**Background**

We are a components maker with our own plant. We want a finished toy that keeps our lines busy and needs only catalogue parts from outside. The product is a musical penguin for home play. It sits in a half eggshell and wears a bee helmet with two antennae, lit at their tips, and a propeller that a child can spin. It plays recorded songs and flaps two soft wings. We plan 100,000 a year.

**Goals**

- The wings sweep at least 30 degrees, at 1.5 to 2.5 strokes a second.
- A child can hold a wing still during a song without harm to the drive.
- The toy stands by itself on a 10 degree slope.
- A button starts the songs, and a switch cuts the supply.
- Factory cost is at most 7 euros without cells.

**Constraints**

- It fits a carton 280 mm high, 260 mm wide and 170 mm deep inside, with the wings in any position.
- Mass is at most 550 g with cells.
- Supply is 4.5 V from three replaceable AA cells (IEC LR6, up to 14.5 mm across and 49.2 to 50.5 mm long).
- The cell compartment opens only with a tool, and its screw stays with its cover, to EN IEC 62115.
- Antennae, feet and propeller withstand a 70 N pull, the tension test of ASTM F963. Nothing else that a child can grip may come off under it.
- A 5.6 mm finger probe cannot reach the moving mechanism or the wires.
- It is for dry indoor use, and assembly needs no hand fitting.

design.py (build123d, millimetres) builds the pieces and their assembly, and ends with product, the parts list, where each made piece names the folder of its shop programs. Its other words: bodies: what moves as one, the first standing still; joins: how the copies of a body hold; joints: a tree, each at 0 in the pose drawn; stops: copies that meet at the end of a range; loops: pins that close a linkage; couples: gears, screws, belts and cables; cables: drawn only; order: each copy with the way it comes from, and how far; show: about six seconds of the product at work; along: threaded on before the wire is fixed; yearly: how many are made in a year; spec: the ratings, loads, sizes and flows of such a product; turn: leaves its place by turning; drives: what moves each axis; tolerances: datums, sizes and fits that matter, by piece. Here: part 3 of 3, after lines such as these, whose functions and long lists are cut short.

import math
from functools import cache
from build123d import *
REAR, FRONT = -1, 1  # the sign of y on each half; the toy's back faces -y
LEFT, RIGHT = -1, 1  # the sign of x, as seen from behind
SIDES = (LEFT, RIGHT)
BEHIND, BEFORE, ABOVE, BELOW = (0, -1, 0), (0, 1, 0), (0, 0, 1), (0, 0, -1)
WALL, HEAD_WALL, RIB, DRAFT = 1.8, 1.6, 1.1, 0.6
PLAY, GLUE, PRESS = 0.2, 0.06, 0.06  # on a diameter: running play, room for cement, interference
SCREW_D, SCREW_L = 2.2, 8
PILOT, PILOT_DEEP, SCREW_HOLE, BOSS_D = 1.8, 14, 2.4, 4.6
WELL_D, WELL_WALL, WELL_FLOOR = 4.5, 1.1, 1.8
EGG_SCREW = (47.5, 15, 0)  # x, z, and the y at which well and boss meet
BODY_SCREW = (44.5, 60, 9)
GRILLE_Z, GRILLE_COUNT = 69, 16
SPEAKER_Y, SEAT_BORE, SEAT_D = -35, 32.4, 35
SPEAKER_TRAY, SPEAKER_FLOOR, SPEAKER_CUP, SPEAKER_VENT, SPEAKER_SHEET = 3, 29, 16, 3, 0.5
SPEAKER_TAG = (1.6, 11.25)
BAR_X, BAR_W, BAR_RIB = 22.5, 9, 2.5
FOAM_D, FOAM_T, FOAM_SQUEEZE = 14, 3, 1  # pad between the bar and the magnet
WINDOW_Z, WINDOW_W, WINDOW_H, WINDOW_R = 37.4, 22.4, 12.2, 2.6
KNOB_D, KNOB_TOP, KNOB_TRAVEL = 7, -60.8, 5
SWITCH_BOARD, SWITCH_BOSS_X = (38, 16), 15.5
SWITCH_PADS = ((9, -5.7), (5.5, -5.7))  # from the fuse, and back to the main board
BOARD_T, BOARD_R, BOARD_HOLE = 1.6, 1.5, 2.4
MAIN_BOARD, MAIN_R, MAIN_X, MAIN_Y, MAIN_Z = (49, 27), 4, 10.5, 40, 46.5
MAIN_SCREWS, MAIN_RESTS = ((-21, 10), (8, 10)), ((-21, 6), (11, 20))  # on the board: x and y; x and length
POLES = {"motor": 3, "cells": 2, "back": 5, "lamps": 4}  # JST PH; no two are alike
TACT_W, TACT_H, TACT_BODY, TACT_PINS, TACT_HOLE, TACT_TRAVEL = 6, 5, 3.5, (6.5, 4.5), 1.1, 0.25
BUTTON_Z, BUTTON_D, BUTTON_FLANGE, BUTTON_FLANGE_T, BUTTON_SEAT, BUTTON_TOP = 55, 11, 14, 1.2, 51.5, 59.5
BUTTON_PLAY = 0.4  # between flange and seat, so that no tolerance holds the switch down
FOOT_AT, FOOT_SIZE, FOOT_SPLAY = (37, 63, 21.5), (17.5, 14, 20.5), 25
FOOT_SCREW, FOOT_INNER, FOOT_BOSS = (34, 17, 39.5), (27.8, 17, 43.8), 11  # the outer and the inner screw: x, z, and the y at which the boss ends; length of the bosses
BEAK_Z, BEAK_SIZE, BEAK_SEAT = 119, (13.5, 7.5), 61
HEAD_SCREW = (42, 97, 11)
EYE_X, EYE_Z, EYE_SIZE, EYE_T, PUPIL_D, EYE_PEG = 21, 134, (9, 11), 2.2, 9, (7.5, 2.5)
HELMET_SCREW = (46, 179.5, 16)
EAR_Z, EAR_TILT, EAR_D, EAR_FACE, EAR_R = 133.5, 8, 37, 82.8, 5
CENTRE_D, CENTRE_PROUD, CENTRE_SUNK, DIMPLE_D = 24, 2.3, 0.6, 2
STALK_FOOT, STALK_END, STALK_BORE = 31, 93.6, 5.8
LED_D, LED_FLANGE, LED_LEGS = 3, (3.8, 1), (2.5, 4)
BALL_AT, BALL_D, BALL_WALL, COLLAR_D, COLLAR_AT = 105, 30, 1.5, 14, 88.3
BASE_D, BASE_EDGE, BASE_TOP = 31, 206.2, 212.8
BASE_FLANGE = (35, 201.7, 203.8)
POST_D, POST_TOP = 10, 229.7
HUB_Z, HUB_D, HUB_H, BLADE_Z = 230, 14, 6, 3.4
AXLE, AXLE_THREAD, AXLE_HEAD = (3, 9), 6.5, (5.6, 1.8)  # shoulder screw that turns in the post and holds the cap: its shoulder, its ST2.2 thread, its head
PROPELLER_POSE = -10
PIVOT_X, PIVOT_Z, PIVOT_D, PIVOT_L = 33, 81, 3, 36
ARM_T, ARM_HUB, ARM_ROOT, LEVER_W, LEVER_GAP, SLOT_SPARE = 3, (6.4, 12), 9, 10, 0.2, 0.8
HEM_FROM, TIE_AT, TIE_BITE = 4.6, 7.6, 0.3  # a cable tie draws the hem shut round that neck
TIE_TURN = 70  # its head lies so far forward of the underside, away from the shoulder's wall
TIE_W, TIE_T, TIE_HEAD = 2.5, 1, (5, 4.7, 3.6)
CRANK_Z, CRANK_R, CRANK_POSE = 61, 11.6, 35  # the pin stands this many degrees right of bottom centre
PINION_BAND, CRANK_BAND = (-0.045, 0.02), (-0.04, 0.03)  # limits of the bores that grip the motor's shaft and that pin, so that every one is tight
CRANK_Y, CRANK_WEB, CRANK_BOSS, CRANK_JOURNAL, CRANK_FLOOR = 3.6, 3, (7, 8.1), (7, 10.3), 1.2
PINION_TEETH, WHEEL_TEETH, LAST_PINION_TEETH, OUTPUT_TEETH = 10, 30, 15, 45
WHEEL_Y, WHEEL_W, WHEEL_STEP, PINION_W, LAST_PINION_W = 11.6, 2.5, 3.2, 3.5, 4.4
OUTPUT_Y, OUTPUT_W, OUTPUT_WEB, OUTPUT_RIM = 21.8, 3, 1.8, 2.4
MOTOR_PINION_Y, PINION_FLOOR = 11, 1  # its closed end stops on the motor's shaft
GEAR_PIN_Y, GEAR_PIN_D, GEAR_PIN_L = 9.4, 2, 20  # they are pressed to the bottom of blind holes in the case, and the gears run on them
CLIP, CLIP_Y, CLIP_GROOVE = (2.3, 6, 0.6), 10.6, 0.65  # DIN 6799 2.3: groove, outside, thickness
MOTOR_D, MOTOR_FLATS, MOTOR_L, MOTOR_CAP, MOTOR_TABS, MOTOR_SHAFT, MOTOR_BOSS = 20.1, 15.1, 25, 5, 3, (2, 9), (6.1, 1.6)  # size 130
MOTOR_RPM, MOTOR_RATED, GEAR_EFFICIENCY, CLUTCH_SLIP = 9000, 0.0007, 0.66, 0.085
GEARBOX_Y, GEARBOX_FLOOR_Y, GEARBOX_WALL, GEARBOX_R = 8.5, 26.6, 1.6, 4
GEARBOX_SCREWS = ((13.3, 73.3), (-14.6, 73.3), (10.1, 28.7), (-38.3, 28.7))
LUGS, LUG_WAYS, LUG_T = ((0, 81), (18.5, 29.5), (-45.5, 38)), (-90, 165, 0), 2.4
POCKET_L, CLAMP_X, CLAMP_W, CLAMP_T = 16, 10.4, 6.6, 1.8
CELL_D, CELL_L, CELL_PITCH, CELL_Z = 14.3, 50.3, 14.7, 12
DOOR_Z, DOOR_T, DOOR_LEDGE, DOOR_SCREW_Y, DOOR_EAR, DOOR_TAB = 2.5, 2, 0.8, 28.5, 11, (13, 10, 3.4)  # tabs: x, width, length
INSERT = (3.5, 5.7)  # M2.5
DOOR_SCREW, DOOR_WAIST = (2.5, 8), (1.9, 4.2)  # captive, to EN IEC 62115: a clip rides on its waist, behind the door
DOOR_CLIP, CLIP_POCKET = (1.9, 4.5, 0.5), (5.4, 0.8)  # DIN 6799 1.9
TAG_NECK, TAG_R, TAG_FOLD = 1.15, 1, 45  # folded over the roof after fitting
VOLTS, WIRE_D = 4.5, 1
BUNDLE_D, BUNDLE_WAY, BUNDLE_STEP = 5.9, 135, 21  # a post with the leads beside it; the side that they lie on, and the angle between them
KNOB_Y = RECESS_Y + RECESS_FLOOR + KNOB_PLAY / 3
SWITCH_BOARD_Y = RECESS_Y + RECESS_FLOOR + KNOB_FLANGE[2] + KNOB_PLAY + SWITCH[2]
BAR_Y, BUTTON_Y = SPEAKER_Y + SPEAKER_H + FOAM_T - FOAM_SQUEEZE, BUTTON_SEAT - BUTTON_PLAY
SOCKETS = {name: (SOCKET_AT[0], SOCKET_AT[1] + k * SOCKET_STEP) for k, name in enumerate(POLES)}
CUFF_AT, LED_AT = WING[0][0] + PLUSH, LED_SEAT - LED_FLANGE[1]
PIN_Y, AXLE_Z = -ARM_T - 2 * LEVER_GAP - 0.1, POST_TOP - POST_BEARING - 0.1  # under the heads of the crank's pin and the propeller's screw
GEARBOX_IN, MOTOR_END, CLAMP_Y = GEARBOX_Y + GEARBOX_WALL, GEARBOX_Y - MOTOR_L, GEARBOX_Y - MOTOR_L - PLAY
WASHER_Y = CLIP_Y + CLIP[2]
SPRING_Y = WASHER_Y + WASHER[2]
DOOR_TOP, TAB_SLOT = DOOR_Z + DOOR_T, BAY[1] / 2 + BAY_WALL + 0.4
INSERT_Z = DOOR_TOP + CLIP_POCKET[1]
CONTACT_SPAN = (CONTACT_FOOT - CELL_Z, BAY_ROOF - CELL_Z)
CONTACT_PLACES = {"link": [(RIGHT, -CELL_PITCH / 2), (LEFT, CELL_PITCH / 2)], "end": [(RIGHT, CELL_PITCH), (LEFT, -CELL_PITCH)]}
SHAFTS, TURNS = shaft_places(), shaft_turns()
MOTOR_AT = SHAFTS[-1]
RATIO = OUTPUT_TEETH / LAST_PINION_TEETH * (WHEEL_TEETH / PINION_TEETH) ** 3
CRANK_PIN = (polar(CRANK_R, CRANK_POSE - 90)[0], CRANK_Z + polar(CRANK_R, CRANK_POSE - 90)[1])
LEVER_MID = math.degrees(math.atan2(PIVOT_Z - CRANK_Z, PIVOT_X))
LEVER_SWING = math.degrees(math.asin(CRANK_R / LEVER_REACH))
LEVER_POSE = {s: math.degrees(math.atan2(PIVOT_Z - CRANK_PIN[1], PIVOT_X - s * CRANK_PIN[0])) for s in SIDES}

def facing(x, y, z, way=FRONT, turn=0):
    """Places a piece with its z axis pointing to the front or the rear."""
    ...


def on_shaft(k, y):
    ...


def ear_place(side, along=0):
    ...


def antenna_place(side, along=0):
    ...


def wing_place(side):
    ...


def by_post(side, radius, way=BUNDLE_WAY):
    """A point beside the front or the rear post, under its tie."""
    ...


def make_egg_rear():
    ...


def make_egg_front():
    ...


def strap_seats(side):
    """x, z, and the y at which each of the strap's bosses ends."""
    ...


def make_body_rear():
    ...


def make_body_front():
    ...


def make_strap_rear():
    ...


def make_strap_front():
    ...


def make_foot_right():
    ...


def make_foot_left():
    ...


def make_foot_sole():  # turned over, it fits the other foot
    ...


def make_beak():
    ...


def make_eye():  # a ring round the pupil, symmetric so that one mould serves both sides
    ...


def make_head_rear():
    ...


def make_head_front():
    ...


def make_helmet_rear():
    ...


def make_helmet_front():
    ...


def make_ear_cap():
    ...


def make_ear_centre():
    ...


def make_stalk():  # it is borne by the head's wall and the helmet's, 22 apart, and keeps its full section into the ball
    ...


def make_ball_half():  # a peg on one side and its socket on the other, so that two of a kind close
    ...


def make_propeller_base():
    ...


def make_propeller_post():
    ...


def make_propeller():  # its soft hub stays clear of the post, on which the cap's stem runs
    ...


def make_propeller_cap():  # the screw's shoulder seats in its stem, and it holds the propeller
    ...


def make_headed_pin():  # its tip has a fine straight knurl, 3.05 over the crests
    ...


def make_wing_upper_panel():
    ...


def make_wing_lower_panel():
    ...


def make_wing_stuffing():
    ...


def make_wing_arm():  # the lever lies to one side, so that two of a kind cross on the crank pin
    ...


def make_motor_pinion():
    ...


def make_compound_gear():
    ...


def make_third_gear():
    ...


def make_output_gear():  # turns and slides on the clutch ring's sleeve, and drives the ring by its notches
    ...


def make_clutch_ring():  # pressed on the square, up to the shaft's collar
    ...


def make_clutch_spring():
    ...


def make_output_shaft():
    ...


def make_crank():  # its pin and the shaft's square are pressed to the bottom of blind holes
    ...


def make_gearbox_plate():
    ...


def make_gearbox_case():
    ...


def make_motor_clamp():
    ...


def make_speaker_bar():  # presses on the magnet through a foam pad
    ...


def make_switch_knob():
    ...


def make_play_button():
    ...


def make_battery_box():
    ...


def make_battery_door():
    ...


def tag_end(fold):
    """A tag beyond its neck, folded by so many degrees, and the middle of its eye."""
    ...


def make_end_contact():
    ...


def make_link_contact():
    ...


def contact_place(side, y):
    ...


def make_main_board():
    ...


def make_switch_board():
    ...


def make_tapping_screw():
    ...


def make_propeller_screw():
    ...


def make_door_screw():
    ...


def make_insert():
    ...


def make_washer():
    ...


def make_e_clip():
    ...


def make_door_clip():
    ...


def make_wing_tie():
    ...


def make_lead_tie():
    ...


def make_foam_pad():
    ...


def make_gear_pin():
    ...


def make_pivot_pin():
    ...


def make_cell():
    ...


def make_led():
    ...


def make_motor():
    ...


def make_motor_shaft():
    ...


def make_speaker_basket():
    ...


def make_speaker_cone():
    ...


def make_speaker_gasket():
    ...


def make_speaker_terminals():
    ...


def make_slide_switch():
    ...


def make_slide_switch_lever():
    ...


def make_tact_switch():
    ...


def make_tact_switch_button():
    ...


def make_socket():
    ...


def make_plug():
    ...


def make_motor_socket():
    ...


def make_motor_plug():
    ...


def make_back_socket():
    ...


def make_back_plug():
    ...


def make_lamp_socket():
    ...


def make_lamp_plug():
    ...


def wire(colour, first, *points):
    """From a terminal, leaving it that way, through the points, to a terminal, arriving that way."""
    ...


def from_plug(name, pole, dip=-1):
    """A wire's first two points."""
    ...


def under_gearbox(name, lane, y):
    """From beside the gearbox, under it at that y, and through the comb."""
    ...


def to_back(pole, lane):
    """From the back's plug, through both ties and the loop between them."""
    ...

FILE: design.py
def wiring():
    eye = Pos(CONTACT_SPAN[1] + TAG_NECK, 0) * Pos(tag_end(TAG_FOLD)[1])
    plus, minus = (tuple((contact_place(*at) * eye).position) for at in CONTACT_PLACES["end"])
    wires = [
        wire("red", *from_plug("cells", 2), (29.5, 19, 36), (28, 15.5, 28), (plus, (-1, 0, -1))),
        wire("black", *from_plug("cells", 1), (25.5, 21.5, 35), *under_gearbox("cells", 0, 21), (-3, -3, 22.5), (-15, -13, 22.5), (minus, (-1, 0, 0))),
    ]
    x, z = MOTOR_AT
    for pole, lane, colour in ((1, LEFT, "blue"), (3, RIGHT, "white")):
        tab = (x, MOTOR_END - MOTOR_TABS, z + lane * MOTOR_D * 0.33)
        wires.append(wire(colour, *from_plug("motor", pole), (26 + lane, 20 - lane, 31), *under_gearbox("motor", lane, 18.5 - 0.7 * lane),
                          (1 + lane, -9, 23.5), (-11, -22 - lane, 30 + 2 * lane), (x + 5, -27.5 - lane, tab[2] - lane), (tab, BEFORE)))
    for pole, lane, (x, z) in zip((1, 2), (-1.5, -0.5), SWITCH_PADS):
        pad = (x, SWITCH_BOARD_Y + BOARD_T, WINDOW_Z + z)
        wires.append(wire("red", *to_back(pole, lane), (39, -25, 35 + lane), (24, -31 + lane, 33 + lane), (x + 2, -37, pad[2] + 0.5), (pad, BEHIND)))
    for pole, lane, side in zip((4, 5), (0.5, 1.5), SIDES):
        tab = (side * SPEAKER_TAG[0], SPEAKER_Y + SPEAKER_TRAY + SPEAKER_SHEET + 0.8, GRILLE_Z - SPEAKER_TAG[1])
        wires.append(wire("yellow", *to_back(pole, lane), (39, -25, 38 + lane), (22, -25, 47 + side), (tab[0] + 3.5, -24.5, 56 + side), (tab, BEHIND)))
    for side in SIDES:
        for leg, colour in ((LEFT, "green"), (RIGHT, "orange")):
            lane = side + leg / 2
            stalk = [tuple((antenna_place(side, along) * Pos(leg * 0.75, 0)).position) for along in (18, 30, 44, 60, 76)]
            lead = tuple((antenna_place(side, LED_AT - LED_LEGS[1]) * Pos(leg * LED_LEGS[0] / 2, 0)).position)
            wires.append(wire(colour, *from_plug("lamps", round(2.5 + lane), 1.5), (24 + 1.5 * lane, 21, 66), (22 + 1.2 * lane, 19, 77), (17 + 1.2 * lane, 16, 90), (10 + 1.2 * lane, 10, 108),
                              (side * 3 + leg, 2, 145), *stalk, (lead, tuple(Vector(stalk[1]) - Vector(stalk[0])))))
    return wires


# ---- Assembly

def copies(name, *numbers):
    return [f"{name}-{k}" for k in numbers]


def made(name, material, finish, **more):
    return {name: {"folder": name.lower().replace(" ", "_"), "material": material, "finish": finish, **more}}


def bought(name, what, material, finish, grams, **more):
    return {name: {"bought": what, "material": material, "finish": finish, "grams": grams, **more}}


def put(names, way=None, travel=40):
    return {"put": [names] if isinstance(names, str) else names, **({"from": list(way), "travel": travel} if way else {})}


def screws(way, travel, *numbers):
    return put(copies("Tapping screw", *numbers), way, travel)


def tied(name):
    return {"put": [name], "in_place": "tied"}


def pointing(place, way=(0, 0, 1)):
    return tuple((place * Pos(*way)).position - place.position)


def shaft_joint(name, shaft):
    x, z = SHAFTS[shaft]
    return {"name": name, "type": "hinge", "on": "frame", "moves": name, "at": [x, WHEEL_Y, z], "axis": [0, 1, 0]}


def wing_range(side):
    return [LEVER_MID + s * LEVER_SWING - LEVER_POSE[side] for s in SIDES]


YELLOW, ORANGE, WHITE, BLACK, GREY = "#f2d22e plastic", "#f9690e plastic", "#f1f0ee plastic", "#1d1b1b plastic", "#a3a6a3 plastic"
NATURAL, PLUSH_BLACK, ACETAL = "#eeeadc plastic", "#232122 fabric", "acetal (POM)"
MOTOR, SPEAKER = "small brushed DC motor 130, 6 V, 12500 rpm", "small loudspeaker 36 x 5.5, 8 ohm, 0.5 W"
SLIDE, TACT = "slide switch SPDT, 12.7 x 6.9, 5 mm travel, lever 4, 3 A", "tactile switch 6 x 6 x 5, through-hole, 1.6 N"
WINGS = {"left wing": 1, "right wing": 2}
SPEAKER_PARTS = ["Speaker basket-1", "Speaker cone-1", "Speaker gasket-1", "Speaker terminals-1"]
CONNECTORS = {"motor": ("Motor socket", "Motor plug"), "cells": ("Socket", "Plug"), "back": ("Back socket", "Back plug"), "lamps": ("Lamp socket", "Lamp plug")}
TOY_PULL = 70  # N, the tension test of ASTM F963
CABLE_TIE = f"cable tie {TIE_W} x 100, nylon, 80 N"

if __name__ == "__main__":
    screw, eye, ball_half = make_tapping_screw(), make_eye(), make_ball_half()
    ear_cap, ear_centre, stalk, led, cell = make_ear_cap(), make_ear_centre(), make_stalk(), make_led(), make_cell()
    arm, upper_panel, lower_panel, stuffing = make_wing_arm(), make_wing_upper_panel(), make_wing_lower_panel(), make_wing_stuffing()
    compound, gear_pin, pivot_pin, wing_tie, lead_tie = make_compound_gear(), make_gear_pin(), make_pivot_pin(), make_wing_tie(), make_lead_tie()
    end_contact, link_contact = make_end_contact(), make_link_contact()
    main_board, switch_board = facing(MAIN_X, MAIN_Y, MAIN_Z, REAR), facing(0, SWITCH_BOARD_Y + BOARD_T, WINDOW_Z, REAR)
    speaker, switch, tact = facing(0, SPEAKER_Y, GRILLE_Z, REAR), switch_board * Pos(0, 0, BOARD_T), facing(0, MAIN_Y, BUTTON_Z)
    sole, feet = make_foot_sole(), {s: Pos(s * FOOT_AT[0], *FOOT_AT[1:]) for s in SIDES}
    propeller, door_screw = Pos(0, 0, HUB_Z) * Rot(0, 0, PROPELLER_POSE), Pos(0, DOOR_SCREW_Y, DOOR_Z)
    sockets = {name: main_board * Pos(*at, BOARD_T) for name, at in SOCKETS.items()}
    assembly = Compound(children=[
        make_body_front(),  # Body front-1
        make_body_rear(),  # Body rear-1
        make_egg_front(),  # Egg front-1
        make_egg_rear(),  # Egg rear-1
        make_strap_front(),  # Strap front-1
        make_strap_rear(),  # Strap rear-1
        feet[LEFT] * make_foot_left(),  # Foot left-1
        feet[RIGHT] * make_foot_right(),  # Foot right-1
        *[feet[s] * Rot(0, 90 - 90 * s, 0) * sole for s in SIDES],  # Foot sole
        make_head_front(),  # Head front-1
        make_head_rear(),  # Head rear-1
        make_beak(),  # Beak-1
        *[Pos(0, 0, EYE_Z) * Rot(0, 90 - 90 * s, 0) * eye for s in SIDES],  # Eye
        make_helmet_front(),  # Helmet front-1
        make_helmet_rear(),  # Helmet rear-1
        *[ear_place(s, EAR_FACE) * ear_cap for s in SIDES],  # Ear cap
        *[ear_place(s, EAR_FACE - CENTRE_SUNK) * ear_centre for s in SIDES],  # Ear centre
        *[antenna_place(s, STALK_FOOT) * Rot(0, 0, 90 - 90 * s) * stalk for s in SIDES],  # Stalk
        *[antenna_place(s, LED_AT) * led for s in SIDES],  # Antenna LED
        *[antenna_place(s, BALL_AT) * Rot(0, 0, turn) * ball_half for s in SIDES for turn in (0, 180)],  # Ball half
        Pos(0, 0, BASE_FLANGE[1]) * make_propeller_base(),  # Propeller base-1

        Pos(0, 0, BASE_TOP - 2) * make_propeller_post(),  # Propeller post-1
        propeller * make_propeller(),  # Propeller-1
        propeller * Pos(0, 0, HUB_H) * make_propeller_cap(),  # Propeller cap-1
        Pos(0, 0, AXLE_Z) * Rot(180, 0, 0) * make_propeller_screw(),  # Propeller screw-1
        facing(CRANK_PIN[0], PIN_Y, CRANK_PIN[1]) * make_headed_pin(),  # Headed pin-1
        *[wing_place(s) * arm for s in SIDES],  # Wing arm
        *[wing_place(s) * upper_panel for s in SIDES],  # Wing upper panel
        *[wing_place(s) * Rot(180, 0, 0) * lower_panel for s in SIDES],  # Wing lower panel
        *[wing_place(s) * stuffing for s in SIDES],  # Wing stuffing
        *[wing_place(s) * Pos(TIE_AT, 0) * Rot(s * TIE_TURN, 0, 90) * Rot(0, -45, 0) * wing_tie for s in SIDES],  # Wing tie
        *[facing(s * PIVOT_X, -PIVOT_L / 2, PIVOT_Z) * pivot_pin for s in SIDES],  # Pivot pin
        make_gearbox_plate(),  # Gearbox plate-1
        make_gearbox_case(),  # Gearbox case-1
        facing(MOTOR_AT[0], GEARBOX_Y, MOTOR_AT[1], FRONT, 90) * make_motor(),  # Motor-1
        on_shaft(4, GEARBOX_Y) * make_motor_shaft(),  # Motor shaft-1
        facing(MOTOR_AT[0], CLAMP_Y, MOTOR_AT[1], REAR) * make_motor_clamp(),  # Motor clamp-1
        on_shaft(4, MOTOR_PINION_Y) * make_motor_pinion(),  # Motor pinion-1
        *[on_shaft(3 - k, WHEEL_Y + k * WHEEL_STEP) * compound for k in (0, 1)],  # Compound gear
        on_shaft(1, WHEEL_Y + 2 * WHEEL_STEP) * make_third_gear(),  # Third gear-1
        *[on_shaft(k, GEAR_PIN_Y) * gear_pin for k in (3, 2, 1)],  # Gear pin
        on_shaft(0, OUTPUT_Y) * make_output_gear(),  # Output gear-1
        on_shaft(0, OUTPUT_Y) * make_output_shaft(),  # Output shaft-1
        on_shaft(0, OUTPUT_Y) * make_clutch_ring(),  # Clutch ring-1
        on_shaft(0, SPRING_Y) * make_clutch_spring(),  # Clutch spring-1
        on_shaft(0, WASHER_Y) * make_washer(),  # Washer-1
        on_shaft(0, CRANK_Y) * make_crank(),  # Crank-1
        on_shaft(0, CLIP_Y) * make_e_clip(),  # E-clip-1
        main_board * make_main_board(),  # Main board-1
        sockets["motor"] * make_motor_socket(),  # Motor socket-1
        sockets["cells"] * make_socket(),  # Socket-1
        sockets["back"] * make_back_socket(),  # Back socket-1
        sockets["lamps"] * make_lamp_socket(),  # Lamp socket-1
        sockets["motor"] * make_motor_plug(),  # Motor plug-1
        sockets["cells"] * make_plug(),  # Plug-1
        sockets["back"] * make_back_plug(),  # Back plug-1
        sockets["lamps"] * make_lamp_plug(),  # Lamp plug-1
        *[Pos(by_post(side, (BUNDLE_D - BOSS_D) / 2 - 0.05)) * lead_tie for side in (FRONT, REAR)],  # Lead tie
        tact * make_tact_switch(),  # Tact switch-1
        tact * make_tact_switch_button(),  # Tact switch button-1
        facing(0, BUTTON_Y, BUTTON_Z) * make_play_button(),  # Play button-1
        switch_board * make_switch_board(),  # Switch board-1
        switch * make_slide_switch(),  # Slide switch-1
        switch * Pos(KNOB_TRAVEL / 2, 0) * make_slide_switch_lever(),  # Slide switch lever-1
        facing((KNOB_TRAVEL + PLAY) / 2, KNOB_Y, WINDOW_Z, REAR) * make_switch_knob(),  # Switch knob-1
        speaker * make_speaker_basket(),  # Speaker basket-1
        speaker * make_speaker_cone(),  # Speaker cone-1
        speaker * make_speaker_gasket(),  # Speaker gasket-1
        speaker * make_speaker_terminals(),  # Speaker terminals-1
        facing(0, BAR_Y, GRILLE_Z) * make_speaker_bar(),  # Speaker bar-1
        facing(0, BAR_Y, GRILLE_Z, REAR) * make_foam_pad(),  # Foam pad-1
        make_battery_box(),  # Battery box-1
        Pos(0, 0, DOOR_Z) * make_battery_door(),  # Battery door-1
        Pos(0, DOOR_SCREW_Y, INSERT_Z) * Rot(180, 0, 0) * make_insert(),  # Insert-1
        door_screw * Rot(180, 0, 0) * make_door_screw(),  # Door screw-1
        door_screw * Pos(0, 0, DOOR_T) * make_door_clip(),  # Door clip-1
        *[contact_place(*at) * end_contact for at in CONTACT_PLACES["end"]],  # End contact
        *[contact_place(*at) * link_contact for at in CONTACT_PLACES["link"]],  # Link contact
        *[Pos(0, k * CELL_PITCH, CELL_Z) * Rot(0, 90 if k else -90, 0) * Pos(0, 0, -CELL_L / 2) * cell for k in (-1, 0, 1)],  # Cell
        *[facing(s * x, meet - WELL_FLOOR, z, REAR) * screw for x, z, meet in (BODY_SCREW, HEAD_SCREW, HELMET_SCREW, EGG_SCREW) for s in SIDES],  # Tapping screw
        *[facing(s * FOOT_SCREW[0], FOOT_SCREW[2] - WELL_FLOOR, FOOT_SCREW[1], REAR) * screw for s in SIDES],  # Tapping screw
        facing(0, BEAK_SEAT - WELL_FLOOR, BEAK_Z, REAR) * screw,  # Tapping screw
        *[facing(x, GEARBOX_Y, z, REAR) * screw for x, z in GEARBOX_SCREWS],  # Tapping screw
        *[facing(MOTOR_AT[0] + s * CLAMP_X, CLAMP_Y - CLAMP_T, MOTOR_AT[1], REAR) * screw for s in SIDES],  # Tapping screw
        *[facing(x, GEARBOX_FLOOR_Y, z, REAR) * screw for x, z in LUGS],  # Tapping screw
        *[main_board * Pos(*at, BOARD_T) * screw for at in MAIN_SCREWS],  # Tapping screw
        *[facing(s * SWITCH_BOSS_X, SWITCH_BOARD_Y + BOARD_T, WINDOW_Z) * screw for s in SIDES],  # Tapping screw
        *[facing(s * BAR_X, BAR_Y + WALL, GRILLE_Z) * screw for s in SIDES],  # Tapping screw
        *[facing(x, seat - side * WELL_FLOOR, z, -side) * screw for side in (FRONT, REAR) for x, z, seat in strap_seats(side)],  # Tapping screw
        *[facing(s * FOOT_INNER[0], FOOT_INNER[2] - WELL_FLOOR, FOOT_INNER[1], REAR) * screw for s in SIDES],  # Tapping screw
    ])

product = {
    "name": "Musical penguin toy with bee helmet",
    "yearly": 100000,
    "pieces": {
        **made("Body front", "ABS", BLACK), **made("Body rear", "ABS", BLACK),
        **made("Egg front", "ABS", WHITE), **made("Egg rear", "ABS", WHITE),
        **made("Strap front", "ABS", YELLOW), **made("Strap rear", "ABS", YELLOW),
        **made("Foot left", "ABS", ORANGE), **made("Foot right", "ABS", ORANGE), **made("Foot sole", "ABS", ORANGE),
        **made("Head front", "ABS", BLACK), **made("Head rear", "ABS", BLACK),
        **made("Beak", "ABS", ORANGE), **made("Eye", "ABS", WHITE),
        **made("Helmet front", "ABS", YELLOW), **made("Helmet rear", "ABS", YELLOW),
        **made("Ear cap", "ABS", ORANGE), **made("Ear centre", "ABS", WHITE),
        **made("Stalk", "PC", "#9c4f28 plastic"), **made("Ball half", "ABS", "#ff8c12 translucent plastic"),
        **made("Propeller base", "ABS", GREY), **made("Propeller post", "ABS", GREY),
        **made("Propeller", "TPU", GREY), **made("Propeller cap", "ABS", GREY),  # the TPU's grade is to be chosen by a pull test
        **made("Headed pin", "cold-heading steel C10C", "nickel"),
        **made("Wing arm", ACETAL, BLACK),
        **made("Wing upper panel", "fabric", PLUSH_BLACK), **made("Wing lower panel", "fabric", PLUSH_BLACK),
        **made("Gearbox plate", "ABS", NATURAL), **made("Gearbox case", "ABS", NATURAL), **made("Motor clamp", "ABS", NATURAL),
        **made("Motor pinion", ACETAL, WHITE), **made("Compound gear", ACETAL, WHITE), **made("Third gear", ACETAL, WHITE),
        **made("Output gear", ACETAL, WHITE), **made("Clutch ring", "PA6", NATURAL), **made("Crank", ACETAL, WHITE),
        **made("Output shaft", "cold-heading steel C10C", "nickel"), **made("Clutch spring", "stainless steel 304", "stainless steel"),
        **made("Main board", "FR4", "green"), **made("Switch board", "FR4", "green"),
        **made("Play button", "ABS", ORANGE), **made("Switch knob", "ABS", BLACK), **made("Speaker bar", "ABS", BLACK),
        **made("Battery box", "ABS", WHITE), **made("Battery door", "ABS", WHITE),
        **made("End contact", "spring steel", "nickel", flexible=True, set=True), **made("Link contact", "spring steel", "nickel", flexible=True, set=True),
        **bought("Wing stuffing", "polyester fibre filling", "felt", "white", 0.7),
        **bought("Foam pad", f"self-adhesive foam pad {FOAM_D} x {FOAM_T}", "foam", "black", 0.03),
        **bought("Wing tie", CABLE_TIE, "pa66", "black plastic", 0.3, flexible=True), **bought("Lead tie", CABLE_TIE, "pa66", "black plastic", 0.2, flexible=True),
        **bought("Motor", MOTOR, "steel", "zinc steel", 16.6), **bought("Motor shaft", MOTOR, "steel", "steel", 0.27),
        **bought("Speaker basket", SPEAKER, "zinc steel", "zinc steel", 8.5), **bought("Speaker cone", SPEAKER, "polyester film", "black", 0.26, flexible=True),
        **bought("Speaker gasket", SPEAKER, "grey board", "grey", 0.15), **bought("Speaker terminals", SPEAKER, "epoxy board with solder pads", "green", 0.06),
        **bought("Slide switch", SLIDE, "zinc steel", "zinc steel", 1.54), **bought("Slide switch lever", SLIDE, "pom", "black plastic", 0.3),
        **bought("Tact switch", TACT, "pa6", "black plastic", 0.25), **bought("Tact switch button", TACT, "pom", "grey plastic", 0.03),
        **{piece: entry for name, (socket, plug) in CONNECTORS.items() for piece, entry in {
            **bought(socket, f"JST B{POLES[name]}B-PH-K board socket, {POLES[name]} poles, 2 A", "pa6", "white plastic", round(0.06 * POLES[name], 2)),
            **bought(plug, f"JST PHR-{POLES[name]} plug with crimp contacts, 2 A", "pa6", "white plastic", round(0.05 * POLES[name], 2)),
        }.items()},
        **bought("Door screw", f"captive pan head screw M{DOOR_SCREW[0]} x {DOOR_SCREW[1]}, cross recess, waisted shank", "steel", "zinc steel", 0.45,
                 threads=[{"male": True, "d": DOOR_SCREW[0], "pitch": 0.45, "from": [0, 0, -DOOR_WAIST[1]], "to": [0, 0, -DOOR_SCREW[1]]}]),
        **bought("Propeller screw", f"shoulder tapping screw ST{SCREW_D} x {AXLE_THREAD}, shoulder {AXLE[0]} x {AXLE[1]}, pan head, cross recess", "steel", "zinc steel", 0.9,
                 threads=[{"male": True, "d": SCREW_D, "pitch": -0.8, "from": [0, 0, -AXLE[1]], "to": [0, 0, -AXLE[1] - AXLE_THREAD]}]),
        "Antenna LED": {"bought": "LED 3"},
        "Cell": {"bought": "CELL AA"},
        "Tapping screw": {"bought": f"TAPPING {SCREW_D}x{SCREW_L}"},
        "Door clip": {"bought": f"DIN6799 {DOOR_CLIP[0]}"},
        "Insert": {"bought": f"INSERT M{DOOR_SCREW[0]}x{INSERT[1]}"},
        "Washer": {"bought": "ISO7089 M4"},
        "E-clip": {"bought": f"DIN6799 {CLIP[0]}"},
        "Gear pin": {"bought": f"ISO2338 {GEAR_PIN_D}x{GEAR_PIN_L}"},
        "Pivot pin": {"bought": f"ISO2338 {PIVOT_D}x{PIVOT_L}"},
    },
    "bodies": {
        "frame": ["Body front-1"],
        "crank": ["Crank-1", "Headed pin-1", "Output shaft-1", "Output gear-1", "Clutch ring-1", "Clutch spring-1", "Washer-1", "E-clip-1"],  # when a wing is held, the gear rides up the ring's teeth and slips
        "third gear": ["Third gear-1"],
        "second gear": ["Compound gear-2"],
        "first gear": ["Compound gear-1"],
        "motor": ["Motor shaft-1", "Motor pinion-1"],
        **{wing: [f"{piece}-{k}" for piece in ("Wing arm", "Wing upper panel", "Wing lower panel", "Wing stuffing", "Wing tie")] for wing, k in WINGS.items()},
        "propeller": ["Propeller-1", "Propeller cap-1", "Propeller screw-1"],
        "switch": ["Switch knob-1", "Slide switch lever-1"],  # the knob sits loosely on the lever
        "button": ["Play button-1", "Tact switch button-1"],  # the button rests on the plunger, which doesn't follow it outward through its play
    },
    "joins": [
        ["Strap front-1", "Body front-1", "glue"], ["Strap rear-1", "Body rear-1", "glue"],  # besides the screws, so that no end can be lifted
        ["E-clip-1", "Output shaft-1", "snap"], ["Door clip-1", "Door screw-1", "snap"],
        ["Foot sole-1", "Foot left-1", "glue"], ["Foot sole-2", "Foot right-1", "glue"],
        ["Propeller post-1", "Propeller base-1", "glue"], ["Foam pad-1", "Speaker bar-1", "glue"],
        ["Propeller-1", "Propeller cap-1", "press"], ["Headed pin-1", "Crank-1", "press"],
        ["Motor pinion-1", "Motor shaft-1", "press"], ["Crank-1", "Output shaft-1", "press"], ["Clutch ring-1", "Output shaft-1", "press"],
        *([pin, "Gearbox case-1", "press"] for pin in copies("Gear pin", 1, 2, 3)),
        ["Insert-1", "Battery box-1", "press"],  # knurled, and melted in
        ["Tact switch-1", "Main board-1", "solder"], ["Slide switch-1", "Switch board-1", "solder"],
        ["Lead tie-1", "Body front-1", "tie"], ["Lead tie-2", "Body rear-1", "tie"],
        *(join for socket, plug in CONNECTORS.values() for join in ([f"{socket}-1", "Main board-1", "solder"], [f"{plug}-1", f"{socket}-1", "press"])),  # a plug is held by its contacts and its friction ramp, and pulls out by hand
        *(join for k in (1, 2) for join in (
            [f"Eye-{k}", "Head front-1", "glue"], [f"Ear centre-{k}", f"Ear cap-{k}", "glue"],
            [f"Antenna LED-{k}", f"Stalk-{k}", "glue"], [f"Ball half-{2 * k - 1}", f"Ball half-{2 * k}", "glue"],
            [f"Wing upper panel-{k}", f"Wing lower panel-{k}", "sew"],
            [f"Wing tie-{k}", f"Wing upper panel-{k}", "tie"], [f"Wing tie-{k}", f"Wing lower panel-{k}", "tie"],
            [f"End contact-{k}", "Battery box-1", "stake"], [f"Link contact-{k}", "Battery box-1", "stake"],  # the tags are folded over the roof, not upset
        )),
    ],
    "joints": [
        *(shaft_joint(name, k) for k, name in enumerate(("crank", "third gear", "second gear", "first gear", "motor"))),
        *({"name": wing, "type": "hinge", "on": "frame", "moves": wing, "at": [s * PIVOT_X, 0, PIVOT_Z], "axis": [0, -s, 0], "range": wing_range(s)} for wing, s in zip(WINGS, SIDES)),
        {"name": "propeller", "type": "hinge", "on": "frame", "moves": "propeller", "at": [0, 0, POST_TOP], "axis": [0, 0, 1]},
        {"name": "switch", "type": "slide", "on": "frame", "moves": "switch", "at": [KNOB_TRAVEL / 2, KNOB_Y, WINDOW_Z], "axis": [1, 0, 0], "range": [-KNOB_TRAVEL, 0]},
        {"name": "button", "type": "slide", "on": "frame", "moves": "button", "at": [0, BUTTON_Y, BUTTON_Z], "axis": [0, -1, 0], "range": [-BUTTON_PLAY, TACT_TRAVEL]},
    ],
    "stops": [
        *({"joint": "switch", "at": end, "between": ["Slide switch lever-1", "Slide switch-1"]} for end in (-KNOB_TRAVEL, 0)),
        {"joint": "button", "at": -BUTTON_PLAY, "between": ["Play button-1", "Body front-1"]}, {"joint": "button", "at": TACT_TRAVEL, "between": ["Tact switch button-1", "Tact switch-1"]},
    ],
    "loops": [
        {"between": [wing, "crank"], "type": "slot", "at": [CRANK_PIN[0], s * (LEVER_GAP + ARM_T / 2), CRANK_PIN[1]], "axis": [0, 1, 0], "along": [CRANK_PIN[0] - s * PIVOT_X, 0, CRANK_PIN[1] - PIVOT_Z]}
        for wing, s in zip(WINGS, SIDES)
    ],
    "couples": [
        {"follows": "third gear", "drive": "crank", "ratio": -OUTPUT_TEETH / LAST_PINION_TEETH, "between": ["Third gear-1", "Output gear-1"]},
        {"follows": "second gear", "drive": "third gear", "ratio": -WHEEL_TEETH / PINION_TEETH, "between": ["Compound gear-2", "Third gear-1"]},
        {"follows": "first gear", "drive": "second gear", "ratio": -WHEEL_TEETH / PINION_TEETH, "between": ["Compound gear-1", "Compound gear-2"]},
        {"follows": "motor", "drive": "first gear", "ratio": -WHEEL_TEETH / PINION_TEETH, "between": ["Motor pinion-1", "Compound gear-1"]},
    ],
    "drives": [{"joint": "crank", "by": ["Motor-1", "Motor shaft-1"], "rated": round(MOTOR_RATED * RATIO * GEAR_EFFICIENCY, 3), "peak": CLUTCH_SLIP, "speed": round(6 * MOTOR_RPM / RATIO), "brake": False}],  # the clutch sets the peak
    "cables": wiring(),
    "order": [
        {"group": "clutch", "steps": [
            put("Output shaft-1"), *(put(name, BEHIND, 28) for name in ("Clutch ring-1", "Output gear-1", "Clutch spring-1", "Washer-1")),
            put("E-clip-1", pointing(on_shaft(0, CLIP_Y), (-1, 0, 0)), 12),
        ]},
        {"group": "motor plate", "steps": [put("Gearbox plate-1"), put(["Motor-1", "Motor shaft-1"], BEHIND), put("Motor pinion-1", BEFORE, 15), put("Motor clamp-1", BEHIND, 15), screws(BEHIND, 15, 16, 17)]},
        *({"group": wing, "steps": [
            put(f"Wing arm-{k}"), put(f"Wing stuffing-{k}", pointing(wing_place(s), (1, 0, 0)), 25),  # the cover is sewn first, stuffed, and drawn over the arm
            put(f"Wing upper panel-{k}", pointing(wing_place(s)), 25), put(f"Wing lower panel-{k}", pointing(wing_place(s), BELOW), 25), tied(f"Wing tie-{k}"),
        ]} for (wing, k), s in zip(WINGS.items(), SIDES)),
        {"group": "linkage", "steps": [put("Crank-1"), put("@right wing", BEHIND, 45), put("@left wing", BEHIND, 45), put("Headed pin-1", BEHIND, 35)]},
        {"group": "drive", "steps": [
            put("Gearbox case-1"), put(copies("Gear pin", 1, 2, 3), BEHIND, 25), put("@clutch", BEHIND, 25),
            *(put(gear, BEHIND, 25) for gear in ("Third gear-1", "Compound gear-2", "Compound gear-1")),
            put("@motor plate", BEHIND, 25), screws(BEHIND, 35, 12, 13, 14, 15), put("@linkage", BEHIND, 50),
        ]},
        {"group": "battery box", "steps": [put("Battery box-1"), put("Insert-1", BELOW, 15), put(copies("End contact", 1, 2) + copies("Link contact", 1, 2), BELOW, 28)]},
        {"group": "door", "steps": [put("Battery door-1"), put("Door screw-1", BELOW, 15), put("Door clip-1", (-1, 0, 0), 10)]},
        {"group": "main board", "steps": [put("Main board-1"), put([f"{socket}-1" for socket, _ in CONNECTORS.values()], BEHIND, 10), put(["Tact switch-1", "Tact switch button-1"], BEFORE, 10)]},
        {"group": "switch board", "steps": [put("Switch board-1"), put(["Slide switch-1", "Slide switch lever-1"], BEHIND, 10)]},
        {"group": "speaker bar", "steps": [put("Speaker bar-1"), put("Foam pad-1", BEHIND, 10)]},
        {"group": "back", "steps": [
            put("Body rear-1"), put("Strap rear-1", BEHIND, 80), screws(BEFORE, 45, 29, 30), put("Switch knob-1", BEFORE, 75), put("@switch board", BEFORE, 75), screws(BEFORE, 65, 23, 24),
            put(SPEAKER_PARTS, BEFORE, 50), put("@speaker bar", BEFORE, 50), screws(BEFORE, 50, 25, 26), tied("Lead tie-2"),
        ]},
        *({"group": f"ear {k}", "steps": [put(f"Ear cap-{k}"), put(f"Ear centre-{k}", pointing(ear_place(s)), 12)]} for k, s in enumerate(SIDES, 1)),
        *({"group": f"antenna {k}", "steps": [
            put(f"Stalk-{k}"), put(f"Antenna LED-{k}", pointing(antenna_place(s), BELOW), 70), put(f"Ball half-{2 * k}", BEFORE, 20), put(f"Ball half-{2 * k - 1}", BEHIND, 20),
        ]} for k, s in enumerate(SIDES, 1)),
        {"group": "rotor", "steps": [put("Propeller-1"), put("Propeller cap-1", ABOVE, 15)]},
        {"group": "propeller", "steps": [put("Propeller base-1"), put("Propeller post-1", BELOW, 35), put("@rotor", ABOVE, 15), put("Propeller screw-1", BELOW, 45)]},
        {"group": "head", "steps": [
            put("Head front-1"), put(copies("Eye", 1, 2), BEFORE, 15), put("Beak-1", BEFORE, 15), screws(BEHIND, 75, 11),
            put("@antenna 1", BEHIND, 40), put("@antenna 2", BEHIND, 40), put("Head rear-1", BEHIND, 60), screws(BEHIND, 80, 3, 4),
            *(put(f"@ear {k}", pointing(ear_place(s)), 20) for k, s in enumerate(SIDES, 1)), put("@propeller", ABOVE, 20),
            put("Helmet front-1", BEFORE, 85), put("Helmet rear-1", BEHIND, 85), screws(BEHIND, 95, 5, 6),
        ]},
        {"group": "egg front", "steps": [put("Egg front-1"), put(["Foot left-1", "Foot right-1"], BEFORE, 45), put(copies("Foot sole", 1, 2), BEFORE, 25), screws(BEHIND, 55, 9, 10, 31, 32)]},
        put("Body front-1"), put("Strap front-1", BEFORE, 80), screws(BEHIND, 45, 27, 28), put("Play button-1", BEHIND, 65), put("@main board", BEHIND, 55), screws(BEHIND, 55, 21, 22),
        put("@drive", BEHIND, 45), screws(BEHIND, 55, 18, 19, 20), put(copies("Pivot pin", 1, 2), BEHIND, 45), put("Motor plug-1", BEHIND, 65),
        put("@battery box", BEHIND, 50), put("Plug-1", BEHIND, 85), put("@head", BEHIND, 110), put("Lamp plug-1", BEHIND, 115), put("Back plug-1", BEHIND, 115), tied("Lead tie-1"),
        put("@back", BEHIND, 80), screws(BEHIND, 85, 1, 2),
        put("@egg front", BEFORE, 70), put("Egg rear-1", BEHIND, 70), screws(BEHIND, 75, 7, 8),
        put(copies("Cell", 1, 2, 3), BELOW, 25),
        {"put": ["@door"], "turn": {"at": [0, -TAB_SLOT, DOOR_Z], "axis": [1, 0, 0], "angle": -12}, "path": [[0, 4, -0.9], [0, 0, -15]]},
    ],
    "show": [
        {"move": {"switch": -KNOB_TRAVEL}, "seconds": 0.3}, {"move": {"switch": 0}, "seconds": 0.3},
        {"move": {"button": TACT_TRAVEL}, "seconds": 0.2}, {"move": {"button": 0}, "light": True, "seconds": 0.2},
        {"move": {"crank": 2520, "propeller": 1800}, "seconds": 5, "steady": True},
    ],
    "tolerances": {
        "Motor pinion": {"features": [{"at": [0, 0, PINION_W], "size": list(PINION_BAND)}]},
        "Crank": {"features": [{"at": [CRANK_R, 0, CRANK_WEB / 2], "size": list(CRANK_BAND)}]},
    },
    "spec": {
        "grams": 540, "size": [None, None, 250], "volts": VOLTS,
        "loads": [{"on": copy, "newtons": TOY_PULL, "way": list(way)} for copy, way in (("Ball half-3", BEFORE), ("Foot right-1", BELOW), ("Propeller cap-1", ABOVE))],
    },
}
